Hi, the lifeguard services we supply want something that gets to a swimmer in trouble before a person can. I'd like us to build a quadcopter on landing legs that flies out from the tower, finds the swimmer by camera and drops floats. It carries two of the self-inflating floats they already stock and drops them one at a time. Each is a soft pouch, 196 mm long and about 97 x 100 mm through the middle, and weighs about 0.3 kg. Rate each release for 0.5 kg at 3 g. A float must stay on if its release loses power.

Ready to fly with both floats it should weigh under 7 kg. With the propellers on, it has to stand on a 1.25 m square shelf with 450 mm of headroom. Plan on 840 W in hover, for 0.21 hours (about twelve and a half minutes) with both floats aboard. Their chargers are for six-cell 22.2 V lithium packs, and crews must be able to change batteries without tools. The camera has to keep the picture level, look straight down, and turn at least 130 degrees to either side of the nose. Some landings on the sand will be hard, say 3 g, and whatever hangs underneath should stand at least 75 mm clear of the ground. Expect rain, salt spray and gusts.

We'd make fifty a year, and I want parts and assembly under €4,500 each. A broken arm should be replaceable at the tower with hand tools and no soldering.

**Design reasoning**

## What a rescue flight asks of the frame

I estimate 5.9 kg with both floats, but size the landing for 6.5 kg in case the pieces come out heavier.

- **Rotor:** 34 N up as the arm's load. At full speed the torques give 14.5 × 0.67 / 0.33 = 29 N; four make 118 N, 2.0 times the weight of 5.9 kg, which leaves something for gusts.
- **Landing:** 6.5 × 9.81 × 3 / 4 = 48 N on each leg.
- **Release:** 0.5 × 9.81 × 3 = 15 N.
- **Energy:** 840 W × 0.21 h = 176 Wh. Using four fifths of the charge, that takes 220 Wh.

## Rotors, floats and batteries: who gets which place

The motors stand 500 mm from the centre on diagonal arms, with 16 inch propellers. The swept square is 707 + 406 = 1,113 mm, so it fits the shelf without folding arms and their hinges.

| Choice | Taken | Alternative | Why it loses |
|---|---|---|---|
| Propellers | 16 inch | 13 inch | Hover power goes with 1/diameter: 840 × 16/13 = 1,034 W, or 10 minutes |
| Floats | One on each flank | Under the belly | They would hang beside the camera and block its side view |
| Batteries | Two of 5 Ah, left and right | One of 10 Ah | One blown fuse ends the flight; with two, the other can carry the 38 A of hover |
| Plates and tubes | Phenolic laminate | Carbon laminate | Carbon is stiffer but dearer, conducts, and corrodes aluminium in salt water |
| Float lock | Linkage past dead centre | Servo torque | A dead servo could let the float go |

With one float gone, the other pulls sideways with 0.3 × 9.81 × 0.2 = 0.59 N·m. Four rotors at a lever of 354 mm correct that with 0.4 N each.

Each propeller needs 0.33 N·m in hover and 0.67 at full speed. The bought 5015 motor gives 0.55 lasting and 0.7 peak, and has its own bearings. No reducer is needed, but 0.67 against 0.7 is too close for an estimate: a bench run must settle it.

## An arm that comes off at the tower

The boom is an octagonal tube, 25 × 38 mm with a 1.5 mm wall. A round tube could turn in its clamps; the octagon's flats keep the motor upright. Two clamps 50 mm apart hold it between the hub plates. The boom slides in against a stop; then a lock screw goes in and four bolts are tightened, all from above.

At the lock-screw hole, rotor thrust bends the boom with 34 × 0.394 = 13.4 N·m. On a section modulus of about 1,340 mm³ that is 10 MPa. A hard landing gives much the same. Three times that at the hole's edge is 30 MPa, half the 60 or so of cloth laminate; what wet and fatigue leave of it is still to be worked out.

The leg tube is 20 mm across with a 1.5 mm wall and leans out by 20°. At its socket, 48 × sin 20° × 0.224 = 3.7 N·m on 375 mm³ makes 10 MPa.

Each speed controller lies in the boom's tip, on an aluminium plate against the wall in the rotor's wash. At about 4 K/W, its 8 W warm it by some 32 K.

## Letting go without power

On each flank two curved ribs hold the pouch against a back plate. A servo opens them through an 8 mm crank and a link. Shut, the crank rests on a lug 6° past dead centre, so the float's weight holds it shut. Open by 35°, the rib tips stand over 30 mm outside the pouch.

At 3 g a float lying on the rib ends, 70° below level, pushes them outward with 15 / tan 70° = 5.5 N. About the claw's shaft that leaves 5.5 × 76 − 15 × 9 = 280 N·mm to open it. The claw's lever is 18 mm, so the servo sees up to 280 × 8/18 = 125 N·mm before friction. I estimate 0.36 N·m at worst, against 0.2 rated and 0.6 peak.

## A level picture from under the belly

Three hollow-shaft motors carry the camera, and the leads to whatever turns pass through the shafts. A brass weight balances the lens, and slots allow 1 mm of trim. Even 1 mm out of balance, 0.2 kg asks for 0.002 N·m of the motors' rated 0.04. Silicone balls keep the rotors' vibration away. Posts stop each axis, and the controller stays 5° short of them.

## Current, leads and salt water

Each pack has an 80 A fuse and an XT90 plug, which is also the isolator. A power board feeds four 40 A controllers through XT60 plugs and makes two 5 V rails and one of 12 V. A grip holds the battery leads above their solder. Boards are coated, signal plugs greased and screws stainless. Grommets carry leads through the plates, and drains empty the hub.

A full pack plugged in beside an empty one could set it alight, so each pack feeds the power board through an ideal diode, good for the 80 A of its fuse. The two take 26 × 12 mm each on the board. At 0.5 mΩ each makes 0.2 W in hover, 0.7 W if its pack carries the hover alone, and 3.2 W at 80 A. Braking current can't flow back through them, so the speed controllers are set to let the rotors coast. The packs are still charged and changed as a pair: a fuller one would carry the whole load at first, and the 120 A of full throttle would blow its fuse. Nothing enforces this yet: the autopilot gets only one pack voltage, so it must get both, measured ahead of the diodes, and refuse to arm on unequal packs.

## Fifty a year without injection moulds

| Pieces | Material | Process | What it asks of the shape |
|---|---|---|---|
| Hub plates, tiers, decks, leg plates, claw ribs | Phenolic laminate, 2 and 2.5 mm | Routed | Flat, rounded inside corners |
| Booms, leg tubes | Phenolic laminate | Bought as tube, sawn; booms drilled in a jig | Constant section |
| Boom clamps, leg sockets | Aluminium 6061-T6 | Milled | Cutter radii in the seats |
| Motor plates, propeller discs | Aluminium 6061-T6 | Laser-cut | Flat |
| Motor braces, gimbal arms | Aluminium 5052-H32 | Laser-cut, bent | One thickness, inside radii |
| Battery bays, housings, release brackets | PA12 | Nylon powder printing | Thin walls, bosses for thread-forming screws |
| Dome | PC | Thermoformed | No undercut |
| Release links | Phosphor bronze | Laser-cut | Flat; runs on stainless pivots |
| Pads, gasket | Foam | Cut from sheet | One thickness |

Motors, propellers, autopilot, radios, servos and batteries are bought.

## From bench to beach

Arms, legs and claws are built up separately. The lower hub plate takes the board and saddles, then the claws and the top plate. The arms slide in, the tiers and camera follow from below, and the dome closes the top. Batteries, floats and propellers come last.

To change an arm, the crew takes off the dome and upper deck, unplugs the autopilot, lifts off the hatch lid, unplugs the arm, removes the lock screw, and eases the four bolts and the top rim screws.

## Check

| Target | Verdict |
|---|---|
| Two floats, dropped singly, 0.5 kg at 3 g | To be tested; the servo may exceed its rated torque briefly, and needs a stronger type if it stalls or overheats |
| Float stays on without power | Met for a steady load by the dead-centre lock; shaking in gusts and hard landings is to be tested |
| Under 7 kg | Not shown: 5.9 kg is an estimate, and 6.5 leaves only 7%; the pieces' weights must be added up |
| 1.25 m square, 450 mm high | Met: 1.11 m and 402 mm |
| 840 W, 0.21 h | To be tested: 222 × 0.8 / 840 = 0.21 h at 5.9 kg; at 6.5 kg about 970 W and 11 minutes, so anything over 5.9 kg needs larger packs |
| 22.2 V packs, changed without tools | Met: one strap and one plug each; the plug is only about 10 mm from the float's back plate, so gloved hands need a trial |
| Camera | Met for travel: ±150° pan, ±40° roll, 90° down. That leaves nothing to spare, so straight down is missed while the frame leans back to brake: the tilt stop must move out by the steepest such lean, still to be worked out, and the camera's lead must allow it; the legs and the whip antenna cross the view at some headings, so the whip must move and what the legs hide be worked out; a level picture and finding a swimmer are to be tested |
| 3 g landing | To be tested; boom and leg tube are at about 10 MPa with four feet down together; on two it doubles, and three times that at the lock-screw hole is all of the laminate's 60 MPa, so the boom needs a thicker wall |
| 75 mm ground clearance | Met on firm ground, with 88 mm under the rod antenna; missed on soft sand once the 23 mm feet sink by more than the 13 mm to spare, so they need broad pads, sized by a trial there |
| Rain, salt, gusts | To be tested; the dome gasket is meant to close by 1.2 of 4 mm, but may close by far less, so the rim's give between its six screws must be worked out; the bare aluminium clamps and leg sockets must be anodised against their stainless screws; the lifeguards must name the wind to fly in |
| Arm change | Met: hex keys and plugs do it, though the dome must come off |
| €4,500 | Not costed; phenolic laminate, printed housings and bought drives serve it, but parts and assembly must be priced for fifty before release |

The model below has none of the changes named here yet.

I accept one more weak spot. Several bought units have sockets that are alike, such as four six-pole and two four-pole ones on the gimbal controller and two two-pole ones on the video radio, so each such lead and its socket carry the same number, which a hurried hand can still misread.

design.py (build123d, millimetres) builds the pieces and their assembly, and ends with product, the parts list, where each made piece names the folder of its shop programs. Its other words: bodies: what moves as one, the first standing still; joins: how the copies of a body hold; joints: a tree, each at 0 in the pose drawn; stops: copies that meet at the end of a range; loops: pins that close a linkage; followers: pushed along until they touch; cables: drawn only; order: each copy with the way it comes from, and how far; show: about six seconds of the product at work; yearly: how many are made in a year; spec: the ratings, loads, sizes and flows of such a product; drives: what moves each axis; tools: tool points with their payload; balances: it walks, flies, swims or balances. Part 1 of 4:

FILE: design.py
"""Beach rescue quadcopter: four rotors, a three-axis camera gimbal and two claws that drop floats."""

import math
from functools import cache

from build123d import *


# Heights count from the plane of the arm axes. On the body x is forward and y left; on an arm x is outward.
HEADING = 135
PLATE = 2
PITCH = {2: 0.4, 2.5: 0.45, 3: 0.5}
CLEAR = {2: 2.2, 2.5: 2.7, 3: 3.4}
PILOT = 1.8  # for 2.2 thread-forming screws

# Boom and its clamps
MOTOR_R = 500
BOOM_W, BOOM_H, BOOM_CUT, BOOM_ROUND = 25, 38, 6, 3
BOOM_WALL = 1.5
BOOM_FROM, BOOM_TO = 50, 472
CLAMP_T, CLAMP_W, CLAMP_TOP, CLAMP_BOLT = 8, 35, 23, 15
CLAMP_PLAY, CLAMP_ROUND, LEAD_IN = 0.25, 2.6, 0.5
CLAMP_GAP = 0.6  # the halves grip on flats and facets and stay apart on any boom within 0.2 of its size; their screws take 0.4 N m
CAP_SPLIT, CAP_SEAT, CAP_TOP, CAP_SHOULDER = 6.5, 19, 22, 11.3
END_T, END_SPLIT, END_BOLT = 12, 13, 2.5
TIP_X, END_X = 442, BOOM_TO - END_T / 2
ROOT_X, ROOT_W, ROOT_BOLT, ROOT_SCREW = (56, 106), 40, 16, 3.5
DOWEL_D, DOWEL_L = 3, 6  # place the motor mount and the leg on the boom; at the root a stop and a lock screw do so
LAMP_WIRE_X, LEAD_HOLE = 330, 6
PLUG_T, PLUG_SQUEEZE, LEAD_Z = 5, 0.5, -12.5

# A speed controller lies in each boom's tip, on a plate that leads its heat through the wall into the rotor's wash:
# 120 cm2 of tube at 60 W/m2K, wall and plate make about 4 K/W, so 8 W warm it by 32 K
ESC, ESC_FROM, SINK_T, SINK_W = (68, 24, 9), 366, 2.5, 20
SINK_SCREW, SINK_ACCESS = (END_X - END_BOLT, 6.5), 4.3
SINK_TO, SINK_Y = SINK_SCREW[0] + 3.5, BOOM_W / 2 - BOOM_WALL
ESC_Y = SINK_Y - SINK_T - ESC[2] / 2
ESC_PAD = (56, 10, 11.5)  # foam, 1 oversize, which keeps the whole plate against the wall

# Motor mount
MOUNT_T, MOUNT_W, MOUNT_NECK, MOUNT_CUT, MOUNT_RELIEF = 4, 52, 38, 15, 13
MOTOR_Z = CLAMP_TOP + MOUNT_T
MOTOR_PCD = 30
BRACE_T, BRACE_R, BRACE_W, BRACE_Z, BRACE_FLAT, BRACE_SLOPE, BRACE_TOP = 1.5, 1.5, 18, 7.25, 8, 30, 32
BRACE_SCREW, TONGUE_W, TAB_H, WING_WINDOW = 5, 12, 8, 6
WING_HOLE, TAB_HOLE = 2.7, 3.2  # wide enough for what the bends stray

# Motor, from its seat
BASE_D, BASE_T, BELL_D, BELL_TOP_D, MOTOR_H = 52, 6.5, 58, 52, 38
STEM_D, STEM_TOP, SHAFT_D = 20, 29, 6
STATOR_D, STATOR_Z, STATOR_H, TEETH, COIL_OVER = 50, 11.5, 15, 12, 3
MAGNETS, MAGNET_W, AIR_GAP, RING_ID = 14, 9, 0.3, 55
RING_FROM, CAP_UNDER = 7.5, 31
VENTS, VENT_W, VENT_FROM, VENT_TO, VENT_FLOOR = 8, 6, 15, 21, 33.5
BASE_VENT_D, BASE_VENT_R, LEAD_SLOT = 9, 18.5, 11

# Propeller, 16 x 5.4; the seat has a 4 mm spigot and two M3 screws 12 apart
PROP_PITCH, PROP_HUB_D, PROP_HUB_T, SPIGOT_D, SPIGOT_H, PROP_SCREW = 137, 20, 3.5, 4, 4.5, 6
DISC_D, DISC_T = 19, 1.5
# radius, chord, thickness, height of the mid chord, share of the pitch angle
BLADE = [(8, 11, 2.8, 1.8, 0), (19, 15, 2.8, 1.9, 0.03), (31, 23, 2.8, 2.2, 0.2), (46, 35, 2.8, -0.2, 0.8), (63, 42, 2.8, -1.2, 1), (90, 40, 2.6, -0.6, 1),
         (120, 35, 2.2, 0.6, 1), (150, 28, 1.8, 2.2, 1), (175, 22, 1.4, 3.8, 1), (193, 15, 1.1, 5, 1), (203, 6, 0.7, 5.8, 1)]
PROP_TURN = (0, 35, -60, 70)

# Leg
BAND_X, BAND_SCREW_Z = (279, 319), (-10, -18)
LEG_X, LEG_Z, SPLAY = 303, -44, 20
LEG_D, LEG_WALL, LEG_L = 20, 1.5, 243
SOCKET_L, SOCKET_HEAD, SOCKET_BOLT, SOCKET_D, SOCKET_END, SOCKET_SEAT, SOCKET_PLAY = 27, 4, 10, 25, -21, 2, 0.1
LUG_X, LUG_W, PINCH_X, PINCH_Z, SLIT, SLIT_TO = -20, 10, -16.2, -15.5, 1, -5.5
CROSS_CUT = 2  # a second slit frees the collar from the head to this far past the axis: about 110 N of the screw's 1000 close the play
LEG_PLATE = [(275, -6, 3), (275, -20, 2), (273, -24, 4), (273, -38, 4), (283, -48, 4), (294, -54, 5), (316, -45, 5), (323, -26, 6), (323, -6, 3), (315, -6, 3), (313, -14, 3), (285, -14, 3), (283, -6, 3)]
LEG_SLOTS, LEG_SLOT_W, LEG_SLOT_PITCH, LEG_SLOT_Z = (8, 12, 14, 12, 8), 2.4, 6, -31
FOOT_D, FOOT_L, FOOT_SOLE, FOOT_ROUND = 23, 19, 4, 2
LEG_LAMP_Z, LEG_LAMP_L, LEG_LAMP_W, SLEEVE_L = -98, 34, 10, 28
SOLE = LEG_L - SOCKET_SEAT + FOOT_SOLE
ARM_Z = -LEG_Z + (SOLE - FOOT_ROUND) * math.cos(math.radians(SPLAY)) + (FOOT_D / 2 - FOOT_ROUND) * math.sin(math.radians(SPLAY)) + FOOT_ROUND

# Hub
HUB_AF, HUB_TOP, HUB_T = 226, 25, 2.5
HUB_IN = HUB_TOP - HUB_T
RIM_BOLT = (105, 22)
CABLE_WAY, GROMMET_HOLE, GROMMET_BORE = (55, 7), 14, 11
BOX_FROM, BOX_TO, BOX_W, WALL = 99, 118, 92, 1.6
PANEL_W, PANEL_H, PANEL_SCREW = 94, 54, (40.5, 15)
LAMP_AT, LENS_D, LAMP_SCREW = (8, 11), 6, 10
STATUS_W, STATUS_H, STATUS_DROP, STATUS_GAP, BOARD_T = 30, 30, 8, 3, 1.6
PDB_AF, PDB_GAP, BOARD_STUD, PDB_HOLE = 88, 6, 8, 22.5  # M3 on a 45 square
PDB_Z = PDB_GAP - HUB_IN
ROOT_PLUG, ROOT_PLUG_AT = (32, 8, 16), (62, 17, -2.5)  # XT60, one for each arm
DRAIN_R = 76
ESC_PLUS, ESC_MINUS, ESC_SIGNAL, AUX_PLUG = (36, -3), (36, -11), (33, -19.5), (36, 7)  # on the board, in each quarter
PACK_PLUS, PACK_MINUS, PILOT_PLUG, LEG_LAMP_PLUG = (-14, 25), (-14, 12), (-26, 0), 39.5
PACK_LEAD_HOLE, ESC_LEAD_HOLE = 4, 2.4  # for 10 and 14 AWG
DIODE, DIODE_AT = (26, 12, 3), (7, 8)  # one for each pack, clear of the way to the grip's screws
GRIP_T, GRIP_BAR_T, GRIP_FROM, GRIP_TO, GRIP_FOOT, GRIP_BORE = 5.5, 4, 3, 9, 7, 4.6  # squeezes the 5 mm battery leads above their solder
HATCH_AF, HATCH_L, LID_LAP, LID_SCREW, LID_NUT_HOLE = 92, 74, 5, (12, 51), 4.2  # a hand reaches the board's sockets and the arms' plugs through it

# Dome and what stands under it; it keeps off rain and spray, and breathes down through two grommets for the barometer
DOME_R, DOME_Z, DOME_WALL, DOME_SCREWS, DOME_SCREW_RISE = 100, 24, 1.4, 6, 5.5
GASKET_T, GASKET_OD, GASKET_SQUEEZE = 4, 206, 1.2  # closed-cell foam, which a hand can squeeze while the screws go in
DOME_RING_H, DOME_RING_PLAY, DOME_RING_RELIEF, DOME_LUG = 13, 0.1, 0.4, 88  # the dome bears on six bosses only
DAMPER_D, DAMPER_H, DAMPER_WALL, DAMPER_NECK, DAMPER_LIP, DAMPER_AT = 13, 10, 0.6, 6.5, 9, (29, 29)
DECK_L, DECK_W, DECK_Z = 82, 72, HUB_TOP + PLATE + DAMPER_H
AUTOPILOT = (82, 48, 16)
UPPER_W, UPPER_POST, UPPER_POST_H = 125, 58, 35
UPPER_Z = HUB_TOP + UPPER_POST_H
GPS_X, GPS_D, GPS_H, MAST_D, MAST_STEM, MAST_H, MAST_T = 10, 50, 12, 48, 12, 8, 2
SPARE_AT, SPARE_D, SPARE_H = (-10, -39), 34, 11
RECEIVER, RECEIVER_AT = (40, 24, 16), (0, -70)
SOCKET_DEEP, SOCKET_THICK, POLE_PITCH, PLUG_OUT = 4, 4.3, 1.25, 2  # JST GH
PLUG_GRIP = 0.04

# The two tiers under the hub
POST, SPACER_H, TIER_H, LOW_TIER_H, POST_AF, STUD = 62, 8, 40, 18, 5.5, 6
CARRIER_Z = -HUB_TOP - SPACER_H - PLATE
TRAY_Z = CARRIER_Z - TIER_H - PLATE
BELLY_Z = TRAY_Z - LOW_TIER_H - PLATE
TIER_FLOOR = TRAY_Z + PLATE
TIER_BACK, TIER_FRONT, TIER_W = -91, 97, 266
STOP_X, STOP_WINDOW, STOP_TAB, STOP_TAB_AT = -86, (47, 30), 8, 14
# A pack slides into its bay from the front, under a foam ramp that leaves it 4 mm to swell; one strap shuts the mouth
PACK, PACK_Y, BAY_W, BAY_TO, BAY_SCREW_X, BAY_BOSS = (160, 48, 43), 100, 51, 70, (0, 45), (6, 9)
PAD, PAD_Y, PAD_RAMP = (56, 10, 9), 92, 16
STRAP_X, STRAP_Z, STRAP_W, STRAP_T = 63, 15, 20, 1
PACK_END = STOP_X + PLATE / 2 + PACK[0]
HOUSING_R, HOUSING_FRONT, HOUSING_W = HUB_AF / 2, -15, 145  # its back is round about the hub's axis
BACK_SEAT_R, BACK_SEAT_T = HOUSING_R - 3, 2  # flat seats in that back
TELEMETRY_TURN, TELEMETRY_Z, TELEMETRY_SCREW = 28, -45, 7
VIDEO, VIDEO_AT, TELEMETRY = (42, 40, 16), (-48, 26), (10, 30, 14)
SKIRT_BACK, SKIRT_FRONT, SKIRT_W, TAIL_Y, TAIL_LENS = -85, 95, 224, 88, (38, 14)
XT90, XT90_X, XT90_Y, XT90_Z, XT90_PINS, HOLDER_SCREW = (19, 10, 22), -45, 134, -54, 11, 5
SMA_D, SMA_HOLE, SMA_PITCH = 6.35, 6.5, 0.706  # 1/4-36 UNS
ROD_TURN, ROD_Z, ROD_OUT, ROD_D, ROD_END = 6, -62, 25, 11, -190
WHIP_AT, WHIP_D, WHIP_TIP_D, WHIP_END = (88, -149), 10, 6, -168
CONTROLLER, CONTROLLER_X, CONTROLLER_EAR = (40, 40, 12), 15, 24.5
COAX_WAY = (-40, -36)

# Gimbal: x along the lens. Each axis passes through the centre of mass of what it carries, and slots trim what is left
PAN_X, PAN_POSE, GIMBAL_DAMPER = 60, 62, (18, 27)
GM_D, GM_BASE, GM_H, GM_BORE, GM_PCD, GM_SOCKET = 35, 5, 15, 9, 19, 13.3  # size 2804, four M2.5 on each face; the bore passes a six-pole plug
GIMBAL_PLATE_Z = BELLY_Z + PLATE + DAMPER_H
LINK_T, LINK_R, LINK_W, ROLL_DROP, ROLL_X, TILT_X, TRIM = 2, 2, 26, 40, -40, 16, 1
GIMBAL_HOLE, GIMBAL_LEAD = GM_BORE + 1, 2.7  # for leads of six cores
CAMERA_SHIFT, CAMERA_BACK, WEIGHT = 9.5, 5, (6, 26, 20)  # off the roll axis against the tilt motor; behind the tilt axis, with a weight, against the lens
# a post on each stator's side stops its axis; the controller keeps 5 degrees short of these
PAN_STOP, ROLL_STOP, TILT_STOPS, STOP_D, PAN_STOP_R, STOP_R, STOP_L, TILT_STOP_L = 155, 45, (-95, 35), 4.5, 26, 21.5, 18, 12
CAMERA_L, CAMERA_W, CAMERA_ROUND, CAMERA_WALL, CAMERA_SCREW = 36, 32, 7, 2, 13
LENS_OUT, BARREL_D, LENS_THREAD = 45, 27, 12  # M12 x 0.5 lens mount
SENSOR = (8, 20, 20)

# Claw and float: x outward from the hub's flank, pairs are (x, z). The claw holds the bare pouch against a back plate, between two end posts
POUCH_AT, POUCH_D = (200, -22), 100
POUCH = [(0, 97, 100, 48), (22, 97, 100, 48), (44, 96, 97, 45), (72, 85, 83, 32), (92, 71, 67, 20), (98, 61, 57, 16)]  # y, across, high, corner radius
POUCH_SAG = 0.4
BINDING_T, BINDING_W, BINDING_Z, BAND_Y = 1, 10, 26, 34
CLAW_AT, CLAW_W, CLAW_OPEN, CLAW_SHAFT_D, CLAW_PLAY = (191, 54), 45, 35, 5, 0.3
RIB_W, CLAW_POST_D, CLAW_POST_TURNS = 12, 6, (61, 15, -29, -70)
BACK_X, BACK_SCREW_Y, BACK_SCREW_Z = POUCH_AT[0] - POUCH_D / 2, 18, (14, -4)
END_POST, END_POST_L = (103, -25), 60  # y and z
SERVO, SERVO_AT, SERVO_SHAFT, SERVO_EAR, SERVO_SCREW = (40, 20, 38), (150, 41), 10, 28, (24, 5)
# Shut, crank and link lie just past dead centre on a lug, so the float's weight locks the claw without power
CRANK, CRANK_T, CRANK_W, PAST_CENTRE, LEVER_AT, ROD_W, THIN = 8, 3, 6, 6, (193, 36), 7, 1.5
TAG_L = 58
FLOAT_CLEAR = 100  # the fall after which a float is clear of its claw

UP, DOWN, OUT, IN, LEFT, RIGHT = (0, 0, 1), (0, 0, -1), (1, 0, 0), (-1, 0, 0), (0, 1, 0), (0, -1, 0)
STANDING, HANGING = (Align.CENTER, Align.CENTER, Align.MIN), (Align.CENTER, Align.CENTER, Align.MAX)
SIDES = (1, -1)


# ---------------------------------------------------------------- drawing aids


def polar(r, degrees):
    return (r * math.cos(math.radians(degrees)), r * math.sin(math.radians(degrees)))


def square(x, y):
    return [(x, y), (-x, y), (-x, -y), (x, -y)]


def turned(points, degrees):
    c, s = polar(1, degrees)
    return [(x * c - y * s, x * s + y * c) for x, y in points]


def quartered(points, start=0):
    return [p for k in range(4) for p in turned(points, start + 90 * k)]


def facing(point, way):
    """A place whose z points along way."""
    return Location(Plane(origin=point, z_dir=way))


def corner(before, at, after, radius):
    """Start, middle and end of the arc that rounds a corner."""
    u, v = (before - at).normalized(), (after - at).normalized()
    half = math.acos(max(-1, min(1, u.dot(v)))) / 2
    reach = radius / math.tan(half)
    return at + u * reach, at + (u + v).normalized() * (radius / math.sin(half) - radius), at + v * reach


def outline(points):
    """A face from corners (x, y) or (x, y, radius)."""
    if sum(a[0] * b[1] - a[1] * b[0] for a, b in zip(points, points[1:] + points[:1])) < 0:
        points = points[::-1]
    spots = [Vector(p[0], p[1]) for p in points]
    arcs = [corner(spots[i - 1], at, spots[(i + 1) % len(spots)], p[2]) if p[2:] and p[2] else (at,) for i, (at, p) in enumerate(zip(spots, points))]
    edges = []
    for arc, following in zip(arcs, arcs[1:] + arcs[:1]):
        if len(arc) == 3:
            edges.append(Edge.make_three_point_arc(*arc))
        if (following[0] - arc[-1]).length > 1e-6:
            edges.append(Edge.make_line(arc[-1], following[0]))
    return Face(Wire(edges))


def both_halves(points):
    """The corners of one half, followed by their mirror image in x."""
    return points + [(-p[0], *p[1:]) for p in points[::-1]]


def bent_strip(line, t, r):
    """The edge-on section of a sheet t thick, bent along a centre line with inside radius r."""
    spots = [Vector(*p) for p in line]
    ways = [(b - a).normalized() for a, b in zip(spots, spots[1:])]
    flanks = []
    for side in SIDES:
        flank = []
        for i, at in enumerate(spots):
            u, v = ways[max(i - 1, 0)], ways[min(i, len(ways) - 1)]
            p = at + Vector(-(u + v).Y, (u + v).X) * (side * t / 2 / (1 + u.dot(v)))
            turn = u.cross(v).Z * side
            flank.append((p.X, p.Y, 0 if abs(turn) < 1e-9 else r if turn > 0 else r + t))
        flanks.append(flank)
    return outline(flanks[0] + flanks[1][::-1])


def plain(at, along, d, depth):
    return {"at": at, "along": along, "d": d, "depth": depth}


def reamed(at, along, d, depth):
    return {"at": at, "along": along, "d": round(d - 0.2, 1), "depth": depth, "ream": d}


def tapped(at, along, m, thread, depth):
    return {"at": at, "along": along, "d": m - PITCH[m], "depth": depth, "tap": m, "tap_depth": thread}


def drill(holes):
    """Cuts a table of holes into the piece that is being built."""
    for hole in holes:
        with Locations(facing(hole["at"], hole["along"])):
            Cylinder(hole.get("ream", hole["d"]) / 2, hole["depth"], align=STANDING, mode=Mode.SUBTRACT)
            if "tap" in hole:
                Cylinder(hole["tap"] / 2, hole["tap_depth"], align=STANDING, mode=Mode.SUBTRACT)


def pierce(points, d):
    """Cuts round holes into the sketch that is being built."""
    with Locations(*points):
        Circle(d / 2, mode=Mode.SUBTRACT)


def block(xs, ys, zs, mode=Mode.ADD):
    """Adds a box between limits to the piece that is being built."""
    with Locations((sum(xs) / 2, sum(ys) / 2, sum(zs) / 2)):
        Box(abs(xs[1] - xs[0]), abs(ys[1] - ys[0]), abs(zs[1] - zs[0]), mode=mode)


def revolved(profile):
    """A body of revolution about z from corners (r, z) or (r, z, radius)."""
    with BuildPart() as part:
        with BuildSketch(Plane.XZ):
            add(outline(profile))
        revolve(axis=Axis.Z)
    return part.part


def ring(bore, outside, low, high):
    return revolved([(bore / 2, low), (outside / 2, low), (outside / 2, high), (bore / 2, high)])


def socket_width(poles):
    return (poles - 1) * POLE_PITCH + 4.5


@cache
def make_signal_plug(poles, grip=PLUG_GRIP):
    """The plug and its key, about the mouth of its socket."""
    with BuildPart() as part:
        with BuildSketch(Plane.XY.offset(-SOCKET_DEEP)):
            Rectangle(socket_width(poles) + grip, SOCKET_THICK - 1 + grip)
            Rectangle(3, SOCKET_THICK / 2, align=(Align.CENTER, Align.MIN))
        extrude(amount=SOCKET_DEEP + PLUG_OUT)
    return part.part


def sockets(table):
    """Cuts keyed sockets (mouth, way out, way of the row, poles) into the unit that is being built."""
    for mouth, way, row, poles in table:
        with Locations(Plane(mouth, row, way)):
            add(make_signal_plug(poles, 0), mode=Mode.SUBTRACT)


# ---------------------------------------------------------------- boom and clamps


def boom_corners(inset=0, play=0, radius=BOOM_ROUND):
    w, h, cut = BOOM_W / 2 - inset, BOOM_H / 2 - inset, BOOM_CUT - inset * (2 - math.sqrt(2))
    return both_halves([(w - cut, -h, radius), (w + play, cut - h + play, radius), (w + play, h - cut - play, radius), (w - cut, h, radius)])


SINK_SCREWS = [(SINK_SCREW[0], s * SINK_SCREW[1]) for s in SIDES]
BOOM_HOLES = ([plain((x - BOOM_FROM, y, side * BOOM_H / 2), (0, 0, -side), d, 2 * BOOM_WALL)
               for x, y, side, d in ((ROOT_X[1], ROOT_SCREW, 1, DOWEL_D + 0.3), (TIP_X, 0, 1, DOWEL_D + 0.3), (BAND_X[1], 0, -1, DOWEL_D + 0.3), (LAMP_WIRE_X, 0, -1, LEAD_HOLE))]
              + [plain((x - BOOM_FROM, BOOM_W / 2, z), RIGHT, CLEAR[2], 2 * BOOM_WALL) for x, z in SINK_SCREWS])


@cache
def make_arm_tube():
    with BuildPart() as part:
        with BuildSketch(Plane.YZ):
            add(outline(boom_corners()))
            add(outline(boom_corners(BOOM_WALL, radius=BOOM_ROUND - BOOM_WALL)), mode=Mode.SUBTRACT)
        extrude(amount=BOOM_TO - BOOM_FROM)
        drill(BOOM_HOLES)
    return part.part


@cache
def make_arm_plug():
    with BuildPart() as part:
        with BuildSketch():
            add(outline(boom_corners(BOOM_WALL - PLUG_SQUEEZE, radius=BOOM_ROUND - BOOM_WALL + PLUG_SQUEEZE)))
            with Locations((0, LEAD_Z)):
                SlotOverall(11, 4, mode=Mode.SUBTRACT)
        extrude(amount=PLUG_T)
    return part.part


def clamp_half(split, flank, thick, holes):
    """A bridge over the boom, closed toward +y and parted at y = split; flank is its outside from the parting up."""
    w, h = BOOM_W / 2 + CLAMP_PLAY, BOOM_H / 2
    knee = h - BOOM_CUT - CLAMP_PLAY
    if split < knee - 2:
        seat = [(w, knee, CLAMP_ROUND), (w, split + LEAD_IN), (w + LEAD_IN / 2, split)]
    else:
        seat = [(w + knee - split, split)]
    with BuildPart() as part:
        with BuildSketch(Plane.XY.offset(-thick / 2)):
            add(outline(both_halves([(BOOM_W / 2 - BOOM_CUT, h, CLAMP_ROUND), *seat, (flank[0][0], split, LEAD_IN), *flank])))
        extrude(amount=thick)
        drill(holes)
    return part.part


def cap_holes(split, along=0):
    return [plain((s * CLAMP_BOLT, CAP_SEAT, along), RIGHT, CLEAR[2.5], CAP_SEAT - split + 1) for s in SIDES]


def dowel_hole(top):
    return [reamed((0, top, 0), RIGHT, DOWEL_D - 0.02, top - BOOM_H / 2 + 2)]


SADDLE_SPLIT, END_CLAMP_SPLIT = CLAMP_GAP - CAP_SPLIT, CLAMP_GAP - END_SPLIT
CAP_THREADS = [tapped((s * CLAMP_BOLT, SADDLE_SPLIT, 0), LEFT, 2.5, 8, 10.5) for s in SIDES]
MOUNT_THREADS = [tapped((s * CLAMP_BOLT, CLAMP_TOP, 0), RIGHT, 2.5, 7.5, 10) for s in SIDES]
ROOT_CLAMP_HOLES = [hole for s in SIDES for hole in (plain((s * ROOT_BOLT, HUB_IN, 0), RIGHT, CLEAR[3], HUB_IN + 1), tapped((s * ROOT_SCREW, HUB_IN, 0), RIGHT, 3, HUB_IN - BOOM_H / 2 + 1.5, HUB_IN - BOOM_H / 2 + 3))]
ROOT_SADDLE_HOLES = [hole for s in SIDES for hole in (tapped((s * ROOT_BOLT, CLAMP_GAP / 2, 0), LEFT, 3, 11.5, 14), tapped((s * ROOT_BOLT, HUB_IN, 0), RIGHT, 3, 9, 11.5))]
LEG_SADDLE_HOLES = CAP_THREADS + dowel_hole(CAP_TOP) + [tapped((s * CLAMP_W / 2, -z, 0), (-s, 0, 0), 2.5, 6, 7.5) for s in SIDES for z in BAND_SCREW_Z]
TIP_SADDLE_HOLES = CAP_THREADS + MOUNT_THREADS + dowel_hole(CLAMP_TOP)
END_CLAMP_HOLES = (MOUNT_THREADS + [hole for s in SIDES for hole in (tapped((s * CLAMP_BOLT, END_CLAMP_SPLIT, END_BOLT), LEFT, 2.5, 6.5, 8.5), tapped((s * CLAMP_BOLT, 0, END_T / 2), DOWN, 2.5, 6, 8.5))]
                   + [plain((s * CLAMP_W / 2, z, x - END_X), (-s, 0, 0), SINK_ACCESS, 7) for s in SIDES for x, z in SINK_SCREWS])
END_CAP_HOLES = cap_holes(END_SPLIT, END_BOLT)
CAP_FLANK = [(CLAMP_W / 2, CAP_SEAT), (CAP_SHOULDER, CAP_SEAT, CLAMP_ROUND), (CAP_SHOULDER + CAP_SEAT - CAP_TOP, CAP_TOP, 2)]


@cache
def make_root_clamp():
    return clamp_half(CLAMP_GAP / 2, [(ROOT_W / 2, HUB_IN, 1)], CLAMP_T, ROOT_CLAMP_HOLES)


@cache
def make_root_saddle():
    return clamp_half(CLAMP_GAP / 2, [(ROOT_W / 2, HUB_IN, 1)], CLAMP_T, ROOT_SADDLE_HOLES)


@cache
def make_clamp_cap():
    return clamp_half(CAP_SPLIT, CAP_FLANK, CLAMP_T, cap_holes(CAP_SPLIT))


@cache
def make_leg_saddle():
    return clamp_half(SADDLE_SPLIT, [(CLAMP_W / 2, CAP_TOP, 1)], CLAMP_T, LEG_SADDLE_HOLES)


@cache
def make_tip_saddle():
    return clamp_half(SADDLE_SPLIT, [(CLAMP_W / 2, CLAMP_TOP, LEAD_IN)], CLAMP_T, TIP_SADDLE_HOLES)


@cache
def make_end_clamp():
    return clamp_half(END_CLAMP_SPLIT, [(CLAMP_W / 2, CLAMP_TOP, LEAD_IN)], END_T, END_CLAMP_HOLES)


@cache
def make_end_cap():
    return clamp_half(END_SPLIT, CAP_FLANK, END_T, END_CAP_HOLES)


SINK_HOLES = [tapped((x - ESC_FROM, z, SINK_T), DOWN, 2, SINK_T + 1, SINK_T + 2.5) for x, z in SINK_SCREWS]


def controller_plate_blank():
    with BuildSketch() as sketch:
        RectangleRounded(SINK_TO - ESC_FROM, SINK_W, 2, align=(Align.MIN, Align.CENTER))
    return sketch.sketch


@cache
def make_controller_plate():
    with BuildPart() as part:
        extrude(controller_plate_blank(), SINK_T)
        drill(SINK_HOLES)
    return part.part


# ---------------------------------------------------------------- motor mount

MOTOR_SCREWS = quartered([(MOTOR_PCD / 2, 0)], 45)
MOUNT_SCREWS = [(x - MOTOR_R, s * CLAMP_BOLT) for x in (TIP_X, END_X) for s in SIDES]
MOTOR_PLATE_HOLES = ([plain((*p, MOUNT_T), DOWN, CLEAR[3], MOUNT_T + 2) for p in MOTOR_SCREWS] + [plain((*p, MOUNT_T), DOWN, CLEAR[2.5], MOUNT_T + 2) for p in MOUNT_SCREWS]
                     + [tapped((x * BRACE_SCREW, s * MOUNT_W / 2, MOUNT_T / 2), (0, -s, 0), 2, 6, 8) for x in SIDES for s in SIDES])


def motor_plate_blank():
    w, tail = MOUNT_W / 2, TIP_X - CLAMP_T / 2 - MOTOR_R
    half = [(w, w - MOUNT_CUT, 6), (w - MOUNT_CUT, w, 3), (MOUNT_CUT - w, w, 3), (-w, MOUNT_NECK / 2, 6), (tail, MOUNT_NECK / 2, 2)]
    with BuildSketch() as sketch:
        add(outline(half + [(x, -y, r) for x, y, r in half[::-1]]))
        Circle(MOUNT_RELIEF / 2, mode=Mode.SUBTRACT)
        pierce([polar(BASE_VENT_R, a) for a in (90, 180, 270)], BASE_VENT_D - 2)
        with Locations(((TIP_X + END_X) / 2 - MOTOR_R - 1, 0)):
            RectangleRounded(12, 18, 4, mode=Mode.SUBTRACT)
    return sketch.sketch


@cache
def make_motor_plate():
    with BuildPart() as part:
        extrude(motor_plate_blank(), MOUNT_T)
        drill(MOTOR_PLATE_HOLES)
    return part.part


WING_Y = (MOUNT_W + BRACE_T) / 2
WING_LINE = both_halves([(BRACE_FLAT, BRACE_Z), (WING_Y, BRACE_Z + (WING_Y - BRACE_FLAT) * math.tan(math.radians(BRACE_SLOPE))), (WING_Y, BRACE_TOP)][::-1])
TAB_X = BOOM_TO - MOTOR_R + BRACE_T / 2
TONGUE_LINE = [(0, BRACE_Z), (TAB_X, BRACE_Z), (TAB_X, -TAB_H / 2)]
BRACE_SCREW_Z, BRACE_CORNER = CLAMP_TOP + MOUNT_T / 2, 4
WING_RUN = (WING_Y - BRACE_FLAT) / math.cos(math.radians(BRACE_SLOPE))


@cache
def make_motor_brace():
    with BuildPart() as part:
        with BuildSketch(Plane.YZ):
            add(bent_strip(WING_LINE, BRACE_T, BRACE_R))
        extrude(amount=BRACE_W / 2, both=True)
        fillet(part.edges().filter_by(Axis.Y).group_by(Axis.Z)[-1], BRACE_CORNER)
        with BuildSketch(Plane.XZ):
            add(bent_strip(TONGUE_LINE, BRACE_T, BRACE_R))
        extrude(amount=TONGUE_W / 2, both=True)
        with BuildSketch(Plane.YZ.offset(TAB_X)):
            SlotCenterToCenter(2 * CLAMP_BOLT, TAB_H)
            pierce([(s * CLAMP_BOLT, 0) for s in SIDES], TAB_HOLE)
        extrude(amount=BRACE_T / 2, both=True)
        drill([plain((s * BRACE_SCREW, -MOUNT_W, BRACE_SCREW_Z), LEFT, WING_HOLE, 2 * MOUNT_W) for s in SIDES])
        y, z = polar(WING_RUN / 2, BRACE_SLOPE)
        with Locations(*[Pos(0, s * (BRACE_FLAT + y), BRACE_Z + z) * Rot(s * BRACE_SLOPE, 0, 0) for s in SIDES]):
            Cylinder(WING_WINDOW / 2, 2 * BRACE_T, mode=Mode.SUBTRACT)
    return part.part


# ---------------------------------------------------------------- motor and propeller

# The motor is bought complete and balanced; its bearings are not drawn
BASE_VENTS = [polar(BASE_VENT_R, a) for a in (90, 180, 270)]


@cache
def make_motor_base():
    with BuildPart() as part:
        add(revolved([(SHAFT_D / 2 + 0.05, 0), (BASE_D / 2 - LEAD_IN, 0), (BASE_D / 2, LEAD_IN), (BASE_D / 2, BASE_T), (STEM_D / 2, BASE_T), (STEM_D / 2, STEM_TOP), (SHAFT_D / 2 + 0.05, STEM_TOP)]))
        with BuildSketch():
            with Locations(*BASE_VENTS):
                Circle(BASE_VENT_D / 2)
            with Locations(*MOTOR_SCREWS):
                Circle(3 / 2)
            with Locations((BASE_VENT_R + BASE_D / 4, 0)):
                SlotCenterToCenter(BASE_D / 2, LEAD_SLOT)
        extrude(amount=BASE_T, mode=Mode.SUBTRACT)
    return part.part


LEAD_OUT, LEAD_HEIGHT = 22, 3.5


@cache
def make_stator():
    with BuildPart() as part:
        with BuildSketch(Plane.XY.offset(STATOR_Z)):
            Circle(STATOR_D / 2)
            Circle(STATOR_D / 2 - 1.5, mode=Mode.SUBTRACT)
            with PolarLocations(STATOR_D / 2, TEETH, 180 / TEETH):
                Rectangle(5, 2.5, mode=Mode.SUBTRACT)
            with PolarLocations(STATOR_D / 4 + 5.5, TEETH):
                Rectangle(12, 3.5)
            Circle(STEM_D / 2 + 3)
            Circle(STEM_D / 2, mode=Mode.SUBTRACT)
        extrude(amount=STATOR_H)
        with BuildSketch(Plane.YZ.offset(14)) as coil:
            with Locations((0, STATOR_Z + STATOR_H / 2)):
                RectangleRounded(7, STATOR_H + 2 * COIL_OVER, 3)
        winding = extrude(coil.sketch, 9, mode=Mode.PRIVATE)
        with PolarLocations(0, TEETH):
            add(winding)
        block((LEAD_OUT - 5, LEAD_OUT), (-5, 5), (LEAD_HEIGHT - 2, STATOR_Z - 1))
    return part.part


PROP_SCREWS = [(s * PROP_SCREW, 0) for s in SIDES]


@cache
def make_bell():
    shaft, spigot, top = SHAFT_D / 2, SPIGOT_D / 2 - 0.02, MOTOR_H + SPIGOT_H
    with BuildPart() as part:
        with BuildSketch(Plane.XY.offset(STATOR_Z)):
            with PolarLocations(RING_ID / 2 - 1, MAGNETS):
                Rectangle(5, MAGNET_W)
            Circle(RING_ID / 2 + 0.5, mode=Mode.INTERSECT)
            Circle(STATOR_D / 2 + AIR_GAP, mode=Mode.SUBTRACT)
        extrude(amount=STATOR_H)
        add(revolved([(0, -2), (shaft + 2, -2), (shaft + 2, -0.05), (shaft, -0.05), (shaft, STEM_TOP + 0.05), (shaft + 1, STEM_TOP + 0.05), (shaft + 1, CAP_UNDER), (RING_ID / 2, CAP_UNDER), (RING_ID / 2, RING_FROM),
                      (BELL_D / 2 - LEAD_IN, RING_FROM), (BELL_D / 2, RING_FROM + 1), (BELL_D / 2, VENT_FLOOR), (BELL_TOP_D / 2, MOTOR_H), (spigot, MOTOR_H), (spigot, top - LEAD_IN), (spigot - LEAD_IN, top), (0, top)]))
        with BuildSketch(Plane.XY.offset(VENT_FLOOR)):
            with PolarLocations(VENT_FROM + BELL_D / 4, VENTS, 180 / VENTS):
                SlotCenterToCenter(BELL_D / 2, VENT_W)
        extrude(amount=MOTOR_H, mode=Mode.SUBTRACT)
        with BuildSketch(Plane.XY.offset(CAP_UNDER)):
            with PolarLocations((VENT_FROM + VENT_TO) / 2, VENTS, 180 / VENTS):
                SlotCenterToCenter(VENT_TO - VENT_FROM, VENT_W)
            with Locations(*PROP_SCREWS):
                Circle(3 / 2)
        extrude(amount=MOTOR_H, mode=Mode.SUBTRACT)
    return part.part


def blade_section(r, chord, thick, height, share):
    """A cambered section whose leading edge lies toward +y."""
    angle = share * math.degrees(math.atan(PROP_PITCH / (2 * math.pi * r)))
    turns = [polar(1, 30 * k) for k in range(13)]
    foil = turned([(chord / 2 * c, thick / 2 * s * (1 + 0.4 * share * c) + 0.035 * share * chord * s * s) for c, s in turns], angle)
    points = [(r, y, height + z) for y, z in foil]
    return Wire([Edge.make_spline(side, parameters=list(range(7))) for side in (points[:7], points[6:])])


@cache
def make_propeller_ccw():
    with BuildPart() as part:
        Cylinder(PROP_HUB_D / 2, PROP_HUB_T, align=STANDING)
        drill([plain((0, 0, 0), UP, SPIGOT_D, PROP_HUB_T)] + [plain((*p, 0), UP, 3.1, PROP_HUB_T) for p in PROP_SCREWS])
        blade = Solid.make_loft([blade_section(*row) for row in BLADE])
        add([blade, blade.rotate(Axis.Z, 180)], clean=False)
    return part.part


@cache
def make_propeller_cw():
    return mirror(make_propeller_ccw(), Plane.XZ)


@cache
def make_propeller_disc():
    with BuildPart() as part:
        with BuildSketch():
            Circle(DISC_D / 2)
            Circle(SPIGOT_D / 2 + 0.1, mode=Mode.SUBTRACT)
            pierce(PROP_SCREWS, 3.2)
        extrude(amount=DISC_T)
    return part.part


# ---------------------------------------------------------------- leg

SOCKET_SCREWS = [(LEG_X + x, LEG_Z + z) for x, z in turned([(s * SOCKET_BOLT, 0) for s in SIDES], SPLAY)]
LEG_PLATE_SCREWS = [(x, z) for x in BAND_X for z in BAND_SCREW_Z] + SOCKET_SCREWS


@cache
def make_leg_plate():
    with BuildPart() as part:
        with BuildSketch():
            add(outline([(x - LEG_X, z - LEG_Z, r) for x, z, r in LEG_PLATE]))
            pierce([(x - LEG_X, z - LEG_Z) for x, z in LEG_PLATE_SCREWS], CLEAR[2.5])
            for k, length in enumerate(LEG_SLOTS):
                with Locations((sum(BAND_X) / 2 - LEG_X + (k - 2) * LEG_SLOT_PITCH, LEG_SLOT_Z - LEG_Z)):
                    SlotOverall(length, LEG_SLOT_W, rotation=90, mode=Mode.SUBTRACT)
        extrude(amount=PLATE)
    return part.part


SOCKET_HOLES = ([tapped((x * SOCKET_BOLT, s * CLAMP_W / 2, 0), (0, -s, 0), 2.5, 5.5, 7.5) for x in SIDES for s in SIDES]
                + [plain((PINCH_X, LUG_W / 2, PINCH_Z), RIGHT, CLEAR[2.5], LUG_W / 2), tapped((PINCH_X, -LUG_W / 2, PINCH_Z), LEFT, 2.5, LUG_W / 2 + 0.5, LUG_W / 2 + 1.5)])
SOCKET_WINDOW = LEG_D - 2 * LEG_WALL - 1


def socket_neck():
    with BuildSketch() as sketch:
        Circle(SOCKET_D / 2)
        with Locations((LUG_X / 2, 0)):
            Rectangle(-LUG_X, LUG_W)
        fillet(sketch.vertices().group_by(Axis.X)[0], 1)
        fillet([v for v in sketch.vertices() if -SOCKET_D / 2 < v.X < 0], 3.2)
    return sketch.sketch


def socket_head():
    with BuildSketch() as sketch:
        with Locations(((LUG_X + SOCKET_L / 2) / 2, 0)):
            Rectangle(SOCKET_L / 2 - LUG_X, CLAMP_W)
        chamfer(sketch.vertices().group_by(Axis.X)[0], 4)
        fillet(sketch.vertices(), 1)
    return sketch.sketch


@cache
def make_leg_socket():
    with BuildPart() as part:
        extrude(socket_head(), SOCKET_HEAD, both=True)
        extrude(socket_neck(), SOCKET_END)
        bore = (LEG_D + SOCKET_PLAY) / 2
        add(revolved([(0, SOCKET_END), (bore + LEAD_IN, SOCKET_END), (bore, SOCKET_END + LEAD_IN), (bore, SOCKET_SEAT), (SOCKET_WINDOW / 2, SOCKET_SEAT), (SOCKET_WINDOW / 2, SOCKET_HEAD), (0, SOCKET_HEAD)]), mode=Mode.SUBTRACT)
        block((LUG_X, 0), (-SLIT / 2, SLIT / 2), (SOCKET_END, SLIT_TO), Mode.SUBTRACT)
        block((LUG_X, CROSS_CUT), (-SOCKET_D, SOCKET_D), (SLIT_TO - SLIT / 2, SLIT_TO + SLIT / 2), Mode.SUBTRACT)
        drill(SOCKET_HOLES)
    return part.part


@cache
def make_leg_tube():
    return ring(LEG_D - 2 * LEG_WALL, LEG_D, -LEG_L, 0)


@cache
def make_foot():
    return revolved([(0, -FOOT_SOLE), (FOOT_D / 2, -FOOT_SOLE, FOOT_ROUND), (FOOT_D / 2, FOOT_L - FOOT_SOLE, 1), (LEG_D / 2 - 0.15, FOOT_L - FOOT_SOLE), (LEG_D / 2 - 0.15, 0), (0, 0)])


@cache
def make_leg_lamp():
    with BuildPart() as part:
        with BuildSketch(Plane.YZ.offset(LEG_D / 2 - 2)):
            with Locations((0, -LEG_LAMP_L / 2)):
                RectangleRounded(LEG_LAMP_W, LEG_LAMP_L, 3)
        extrude(amount=4.5)
        Cylinder(LEG_D / 2, LEG_LAMP_L, align=HANGING, mode=Mode.SUBTRACT)
    return part.part


@cache
def make_lamp_sleeve():
    with BuildPart() as part:
        with BuildSketch():
            Circle(LEG_D / 2 + 0.5)
            with Locations((LEG_D / 2 - 1, 0)):
                Circle(3.8)
                Circle(3.2, mode=Mode.SUBTRACT)
            Circle(LEG_D / 2, mode=Mode.SUBTRACT)
        extrude(amount=SLEEVE_L)
    return part.part


# ---------------------------------------------------------------- hub

ROOT_BOLTS = quartered([(x, s * ROOT_BOLT) for x in ROOT_X for s in SIDES], 45)
RIM_PAIR = [(RIM_BOLT[0], s * RIM_BOLT[1]) for s in SIDES]
RIM_POSTS = quartered(RIM_PAIR)
SLEEVE_BORE = POST_AF / math.cos(math.radians(30)) + 0.45
CABLE_WAYS = [CABLE_WAY, *turned([CABLE_WAY], 180)]
DOME_LUGS = quartered([(DOME_LUG, 0)])
BOOM_LOCKS = quartered([(ROOT_X[1], ROOT_SCREW)], 45)
CLAMP_SCREWS = quartered([(x, -ROOT_SCREW) for x in ROOT_X], 45)
BOOM_STOP = BOOM_FROM - POST_AF / 2


def hub_outline():
    with BuildSketch() as sketch:
        RegularPolygon(HUB_AF / 2, 8, major_radius=False, rotation=22.5)
        fillet(sketch.vertices(), 8)
        pierce(ROOT_BOLTS + RIM_POSTS, CLEAR[3])
        pierce(CABLE_WAYS, GROMMET_HOLE)
    return sketch.sketch


def hatch_outline(lap=0):
    with BuildSketch() as sketch:
        RegularPolygon(HATCH_AF / 2 + lap, 4, major_radius=False)
        Rectangle(HATCH_L + 2 * lap, HATCH_AF + 4 * lap, mode=Mode.INTERSECT)
        fillet(sketch.vertices(), 4)
    return sketch.sketch


@cache
def make_bottom_plate():
    with BuildPart() as part:
        with BuildSketch():
            add(hub_outline())
            pierce(square(POST, POST) + square(PDB_HOLE, PDB_HOLE) + quartered([(BOOM_STOP, 0)], 45), CLEAR[3])
            with PolarLocations(DRAIN_R, 4):  # drains, well away from the board
                SlotOverall(34, 9, rotation=90, mode=Mode.SUBTRACT)
        extrude(amount=HUB_T)
    return part.part


@cache
def make_top_plate():
    with BuildPart() as part:
        with BuildSketch():
            add(hub_outline())
            add(hatch_outline(), mode=Mode.SUBTRACT)
            pierce(square(UPPER_POST, UPPER_POST) + BOOM_LOCKS + CLAMP_SCREWS, CLEAR[3])
            pierce(DOME_LUGS, CLEAR[2] + 0.2)
            pierce(square(*LID_SCREW), LID_NUT_HOLE)
        extrude(amount=HUB_T)
    return part.part


@cache
def make_hatch_lid():
    with BuildPart() as part:
        with BuildSketch():
            add(hatch_outline(LID_LAP))
            pierce(square(*LID_SCREW), CLEAR[3])
            pierce(square(*DAMPER_AT), DAMPER_NECK)
        extrude(amount=PLATE)
    return part.part


LID_NUT_T = 1.5


@cache
def make_lid_nut():
    shank = LID_NUT_HOLE / 2 + 0.04
    return revolved([(3 / 2, -LID_NUT_T), (2.8, -LID_NUT_T), (2.8, 0), (shank, 0), (shank, LID_NUT_T), (3 / 2, LID_NUT_T)])


@cache
def make_hub_box():
    h = HUB_IN
    with BuildPart() as part:
        with BuildSketch(Plane.YZ.offset(BOX_FROM)):
            RectangleRounded(BOX_W, 2 * h, 2)
            RectangleRounded(BOX_W - 2 * WALL, 2 * (h - WALL), 1, mode=Mode.SUBTRACT)
            with Locations(*square(PANEL_SCREW[0] + 1, PANEL_SCREW[1])):
                RectangleRounded(8, 6, 2)
        extrude(amount=BOX_TO - BOX_FROM)
        with Locations(*RIM_PAIR):
            Cylinder(SLEEVE_BORE / 2 + WALL, 2 * h)
        drill([plain((*p, h), DOWN, SLEEVE_BORE, 2 * h) for p in RIM_PAIR] + [plain((BOX_TO, *p), IN, PILOT, 10) for p in square(*PANEL_SCREW)])
    return part.part


LAMP_SCREWS = [(LAMP_AT[0] + s * LAMP_SCREW, LAMP_AT[1]) for s in SIDES]
BUTTON_D, BUTTON_L = 10, 14


def panel(holes):
    with BuildPart() as part:
        with BuildSketch():
            RectangleRounded(PANEL_W, PANEL_H, 3)
            pierce(square(*PANEL_SCREW), CLEAR[2] + 0.2)
            for points, d in holes:
                pierce(points, d)
        extrude(amount=PLATE)
    return part.part


@cache
def make_lamp_panel():
    return panel([([LAMP_AT], LENS_D), (LAMP_SCREWS, CLEAR[2.5])])


@cache
def make_button_panel():
    return panel([([(0, LAMP_AT[1])], BUTTON_D + 0.2)])


@cache
def make_lamp_lens():
    return revolved([(0, -PLATE - 1), (LENS_D / 2 - 0.05, -PLATE - 1), (LENS_D / 2 - 0.05, 0), (LENS_D / 2 + 1, 0), (LENS_D / 2 + 1, 2, 1.8), (0, 2)])


@cache
def make_arming_button():
    return revolved([(0, -BUTTON_L), (BUTTON_D / 2, -BUTTON_L), (BUTTON_D / 2, 0), (7, 0), (7, 2, 1), (4, 2), (4, 3.5, 1), (0, 3.5)])


@cache
def make_status_board():
    with BuildPart() as part:
        with BuildSketch():
            with Locations((0, -STATUS_DROP)):
                RectangleRounded(STATUS_W, STATUS_H, 2)
            pierce([(s * LAMP_SCREW, 0) for s in SIDES], CLEAR[2.5])
        extrude(amount=BOARD_T)
    return part.part


PACK_LEADS = [(x, s * y) for x, y in (PACK_PLUS, PACK_MINUS) for s in SIDES]
GRIP_X, GRIP_FEET = PACK_PLUS[0], [(-PDB_HOLE, s * PDB_HOLE) for s in SIDES]
GRIP_SCREWS = [(GRIP_X, s * (PACK_PLUS[1] + PACK_MINUS[1]) / 2, (GRIP_FROM + GRIP_TO) / 2) for s in SIDES]


@cache
def make_power_board():
    with BuildPart() as part:
        with BuildSketch():
            RegularPolygon(PDB_AF / 2, 8, major_radius=False, rotation=22.5)
            pierce(square(PDB_HOLE, PDB_HOLE), 3.2)
            pierce(PACK_LEADS, PACK_LEAD_HOLE)
            pierce(quartered([ESC_PLUS, ESC_MINUS]), ESC_LEAD_HOLE)
        extrude(amount=BOARD_T)
    return part.part


def grip_jaw(thick):
    """One jaw of the cord grip; thick counts along x from the row of leads."""
    with BuildSketch(Plane.XY.offset(GRIP_FROM)) as jaw:
        with Locations((GRIP_X + thick / 2, 0)):
            RectangleRounded(abs(thick), 2 * (PACK_PLUS[1] + 5), 1)
        pierce(PACK_LEADS, GRIP_BORE)
    return jaw.sketch


@cache
def make_cord_grip():
    with BuildPart() as part:
        extrude(grip_jaw(-GRIP_T), GRIP_TO - GRIP_FROM)
        with Locations(*GRIP_FEET):
            Cylinder(3.5, GRIP_FOOT, align=STANDING)
        for x, y in GRIP_FEET:
            block((x, GRIP_X - GRIP_T + 1), (y - 2.5, y + 2.5), (GRIP_FROM, GRIP_FOOT))
        drill([plain((*p, 0), UP, CLEAR[3], GRIP_FOOT) for p in GRIP_FEET] + [plain(at, IN, PILOT, GRIP_T + 1) for at in GRIP_SCREWS])
    return part.part


@cache
def make_cord_grip_bar():
    with BuildPart() as part:
        extrude(grip_jaw(GRIP_BAR_T), GRIP_TO - GRIP_FROM)
        drill([plain(at, OUT, CLEAR[2] + 0.3, GRIP_BAR_T) for at in GRIP_SCREWS])
    return part.part


@cache
def make_case(size, plugs=(), ears=(), hole=CLEAR[3]):
    """A bought unit in its case, standing on z = 0, with flat ears for its screws."""
    with BuildPart() as part:
        Box(*size, align=STANDING)
        fillet(part.edges().filter_by(Axis.Z), 2.5)
        chamfer(part.edges().group_by(Axis.Z)[-1], 0.8)
        if ears:
            with BuildSketch():
                SlotCenterPoint((0, 0), ears[0], 8)
                pierce(ears, hole)
            extrude(amount=PLATE)
        sockets(plugs)
    return part.part


@cache
def make_root_plug():
    with BuildPart() as part:
        Box(*ROOT_PLUG)
        chamfer(part.edges().filter_by(Axis.X).group_by(Axis.Z)[-1], 2.5)
    return part.part


# ---------------------------------------------------------------- dome and decks

DOME_RIM = HUB_TOP + GASKET_T - GASKET_SQUEEZE - DOME_Z
DOME_WAYS = [(*polar(math.cos(math.radians(DOME_SCREW_RISE)), k * 360 / DOME_SCREWS), math.sin(math.radians(DOME_SCREW_RISE))) for k in range(DOME_SCREWS)]
DOME_HOLES = [plain(tuple((DOME_R + 1) * c for c in way), tuple(-c for c in way), 3, 4) for way in DOME_WAYS]
DOME_RING_R = DOME_R - DOME_WALL - DOME_RING_PLAY


@cache
def make_dome():
    with BuildPart() as part:
        with BuildSketch(Plane.YZ):
            Circle(DOME_R)
            Circle(DOME_R - DOME_WALL, mode=Mode.SUBTRACT)
            with Locations((0, DOME_RIM)):
                Rectangle(DOME_R, DOME_R, align=Align.MIN, mode=Mode.INTERSECT)
        revolve(axis=Axis.Z)
        drill(DOME_HOLES)
    return part.part

@cache
def make_dome_ring():
    floor = HUB_TOP - DOME_Z
    with BuildPart() as bosses:
        with BuildSketch(Plane.XY.offset(floor)):
            with PolarLocations(DOME_RING_R - 2, DOME_SCREWS):
                RectangleRounded(11, 9, 2)
        extrude(amount=DOME_RING_H)
        Sphere(DOME_RING_R, rotation=(0, 0, 15), mode=Mode.INTERSECT)
    with BuildPart() as part:
        with BuildSketch(Plane.XY.offset(floor)):
            Circle(DOME_R)
            Circle(DOME_RING_R - 3, mode=Mode.SUBTRACT)
            with PolarLocations(DOME_LUG + 3.5, 4):
                SlotCenterToCenter(7, 7)
        extrude(amount=DOME_RING_H)
        Sphere(DOME_RING_R - DOME_RING_RELIEF, rotation=(0, 0, 15), mode=Mode.INTERSECT)
        add(bosses.part)
        drill([plain(tuple(DOME_RING_R * c for c in way), tuple(-c for c in way), 3.5, 6) for way in DOME_WAYS] + [plain((*p, floor), UP, PILOT, DOME_RING_H) for p in DOME_LUGS])
    return part.part


@cache
def make_dome_gasket():
    return ring(2 * DOME_RING_R + 0.1, GASKET_OD, 0, GASKET_T)


PILOT_END, PILOT_SIDE, PILOT_ROWS = AUTOPILOT[0] / 2, -AUTOPILOT[1] / 2, (4.5, 11)
PILOT_SOCKETS = {
    "power board": ((-PILOT_END, -CABLE_WAY[1], PILOT_ROWS[0]), IN, LEFT, 12), "status": ((-PILOT_END, -1, PILOT_ROWS[1]), IN, LEFT, 4), "telemetry": ((-PILOT_END, -12, PILOT_ROWS[1]), IN, LEFT, 6),
    "button": ((PILOT_END, 2, PILOT_ROWS[0]), OUT, LEFT, 2), "gimbal": ((PILOT_END, 11, PILOT_ROWS[0]), OUT, LEFT, 4), "gps": ((PILOT_END, -10, PILOT_ROWS[1]), OUT, LEFT, 6),
    "spare": ((SPARE_AT[0], PILOT_SIDE, PILOT_ROWS[1]), RIGHT, OUT, 4), "receiver": ((8, PILOT_SIDE, PILOT_ROWS[1]), RIGHT, OUT, 4)}
RECEIVER_SOCKET = ((8, RECEIVER[1] / 2, RECEIVER[2] / 2), LEFT, OUT, 4)


@cache
def make_avionics_deck():
    with BuildPart() as part:
        with BuildSketch():
            RectangleRounded(DECK_L, DECK_W, 6)
            pierce(square(*DAMPER_AT), DAMPER_NECK)
            with GridLocations(34, 0, 2, 1):
                RectangleRounded(22, 28, 5, mode=Mode.SUBTRACT)
        extrude(amount=PLATE)
    return part.part


@cache
def make_upper_deck():
    with BuildPart() as part:
        with BuildSketch():
            RectangleRounded(UPPER_W, UPPER_W, 4.5)
            pierce(square(UPPER_POST, UPPER_POST) + [(GPS_X, 0)], CLEAR[3])
            pierce([SPARE_AT], LEAD_HOLE)
            with GridLocations(92, 0, 2, 1):
                RectangleRounded(22, 84, 8, mode=Mode.SUBTRACT)
            with Locations((0, 40)):
                RectangleRounded(54, 30, 8, mode=Mode.SUBTRACT)
        extrude(amount=PLATE)
    return part.part


MAST_PROFILE = [(MAST_STEM / 2 - 0.3, 0), (MAST_STEM / 2, 0.3), (MAST_STEM / 2, MAST_H - MAST_T), (MAST_D / 2, MAST_H - MAST_T), (MAST_D / 2, MAST_H)]


@cache
def make_gps_stand():
    return revolved([(3 / 2, 0), *MAST_PROFILE, (3 / 2, MAST_H)])


@cache
def make_puck(d, h):
    return revolved([(0, 0), (d / 2, 0, 1), (d / 2, h, 4), (0, h)])


# ---------------------------------------------------------------- tiers under the hub

POSTS = square(POST, POST)
STOP_SLOTS = [(STOP_X, s * PACK_Y + t * STOP_TAB_AT) for s in SIDES for t in SIDES]
HOLDER_X = XT90_X + XT90[0] / 2
HOLDER_SCREWS = [(HOLDER_X + t * HOLDER_SCREW, s * XT90_Y) for s in SIDES for t in SIDES]
CONTROLLER_SCREWS = [(CONTROLLER_X, s * CONTROLLER_EAR) for s in SIDES]
GIMBAL_DAMPERS = [(PAN_X + x, y) for x, y in square(*GIMBAL_DAMPER)]
BAY_OUT = BAY_W / 2 + WALL
BAY_BOSSES = [(x, s * (BAY_W / 2 + 4)) for x in BAY_SCREW_X for s in SIDES]
BAY_SCREWS = [(x, s * PACK_Y + y) for s in SIDES for x, y in BAY_BOSSES]


@cache
def make_carrier_plate():
    w, front = HOUSING_W / 2, 78
    with BuildPart() as part:
        with BuildSketch():
            add(outline([(HOUSING_FRONT - 10, -w), (front, -w, 8), (front, w, 8), (HOUSING_FRONT - 10, w)]))
            add(housing_plan())
            pierce(POSTS, CLEAR[3])
            pierce(CABLE_WAYS + [COAX_WAY], GROMMET_HOLE)
            with Locations((16, 0)):
                RectangleRounded(46, 104, 10, mode=Mode.SUBTRACT)
        extrude(amount=PLATE)
    return part.part


@cache
def make_battery_tray():
    rear, w, ear, (x, y) = PACK_Y + BAY_OUT + 0.5, TIER_W / 2, XT90_Y + XT90[1] / 2 + 0.5, WHIP_AT
    half = [(TIER_BACK, rear, 3), (XT90_X - 9, rear, 4), (XT90_X - 1, ear, 3), (XT90_X + 21, ear, 3), (XT90_X + 30, w, 6)]
    whip_ear = [(TIER_FRONT, y - 8, 7), (x - 6, y - 8, 7), (x - 30, -w, 8)]
    with BuildPart() as part:
        with BuildSketch():
            add(outline(half + [(TIER_FRONT, w, 10)] + whip_ear + [(u, -v, r) for u, v, r in half[::-1]]))
            pierce(POSTS + CONTROLLER_SCREWS, CLEAR[3])
            pierce([WHIP_AT], SMA_HOLE)
            pierce(HOLDER_SCREWS + BAY_SCREWS, CLEAR[2] + 0.2)
            pierce(CABLE_WAYS[1:], GROMMET_HOLE)
            with Locations((PAN_X, -5)):
                RectangleRounded(22, 30, 6, mode=Mode.SUBTRACT)
            with Locations(*STOP_SLOTS):
                SlotCenterToCenter(STOP_TAB, PLATE + 0.2, rotation=90, mode=Mode.SUBTRACT)
            with Locations(*[(-11, s * PACK_Y) for s in SIDES]):
                RectangleRounded(66, 26, 8, mode=Mode.SUBTRACT)
            with Locations(*[(CONTROLLER_X + 5, s * 48) for s in SIDES]):
                RectangleRounded(56, 26, 8, mode=Mode.SUBTRACT)
        extrude(amount=PLATE)
    return part.part


@cache
def make_belly_plate():
    with BuildPart() as part:
        with BuildSketch():
            with Locations(((SKIRT_BACK + SKIRT_FRONT) / 2, 0)):
                RectangleRounded(SKIRT_FRONT - SKIRT_BACK + 2, SKIRT_W + 2, 6)
            pierce(POSTS, CLEAR[3])
            pierce(GIMBAL_DAMPERS, DAMPER_NECK)
            pierce([(PAN_X, 0)], GM_D + 6)
            SlotCenterPoint((PAN_X + PAN_STOP_R / 2, 0), (PAN_X + PAN_STOP_R, 0), STOP_D + 6, mode=Mode.SUBTRACT)
            with Locations((-30, 0)):
                with GridLocations(16, 0, 4, 1):
                    SlotOverall(96, 8, rotation=90, mode=Mode.SUBTRACT)
        extrude(amount=PLATE)
    return part.part


@cache
def make_battery_bay():
    high, (boss_d, boss_h) = TIER_H + PLATE, BAY_BOSS
    with BuildPart() as part:
        with BuildSketch():
            for s in SIDES:
                add(outline([(STOP_X, s * BAY_W / 2), (BAY_TO - 3, s * BAY_W / 2), (BAY_TO, s * (BAY_OUT - 0.9)), (BAY_TO, s * BAY_OUT), (STOP_X, s * BAY_OUT)]))
        extrude(amount=high)
        with BuildSketch(Plane.XZ):
            with Locations((STRAP_X, STRAP_Z)):
                RectangleRounded(3, STRAP_W + 2, 1)
            with Locations((-12, 27)):  # air for the pack
                with GridLocations(16, 0, 8, 1):
                    SlotOverall(20, 6, rotation=90)
        extrude(amount=BAY_W, both=True, mode=Mode.SUBTRACT)
        with BuildSketch(Plane.YZ.offset(STOP_X)):
            with Locations((0, high / 2)):
                Rectangle(2 * BAY_OUT, high)
                RectangleRounded(*STOP_WINDOW, 13, mode=Mode.SUBTRACT)
            with GridLocations(2 * STOP_TAB_AT, 0, 2, 1):
                Rectangle(STOP_TAB, 2 * PLATE)
        extrude(amount=PLATE / 2, both=True)
        with Locations(*BAY_BOSSES):
            Cylinder(boss_d / 2, boss_h, align=STANDING)
        drill([plain((*p, 0), UP, PILOT, boss_h) for p in BAY_BOSSES])
    return part.part


@cache
def make_battery():
    with BuildPart() as part:
        Box(*PACK, align=STANDING)
        fillet(part.edges().filter_by(Axis.X), 3)
    return part.part


def foam_ramp(l, w, h):
    """Seen from the side, hanging from y = 0, with its lead-in toward +x."""
    with BuildPart() as part:
        with BuildSketch():
            add(outline([(-l / 2, 0), (-l / 2, -h, 2), (l / 2 - PAD_RAMP, -h, 10), (l / 2, -h / 3, 1), (l / 2, 0)]))
        extrude(amount=w / 2, both=True)
    return part.part


@cache
def make_battery_pad():
    return foam_ramp(*PAD)


@cache
def make_controller_pad():
    return foam_ramp(*ESC_PAD)
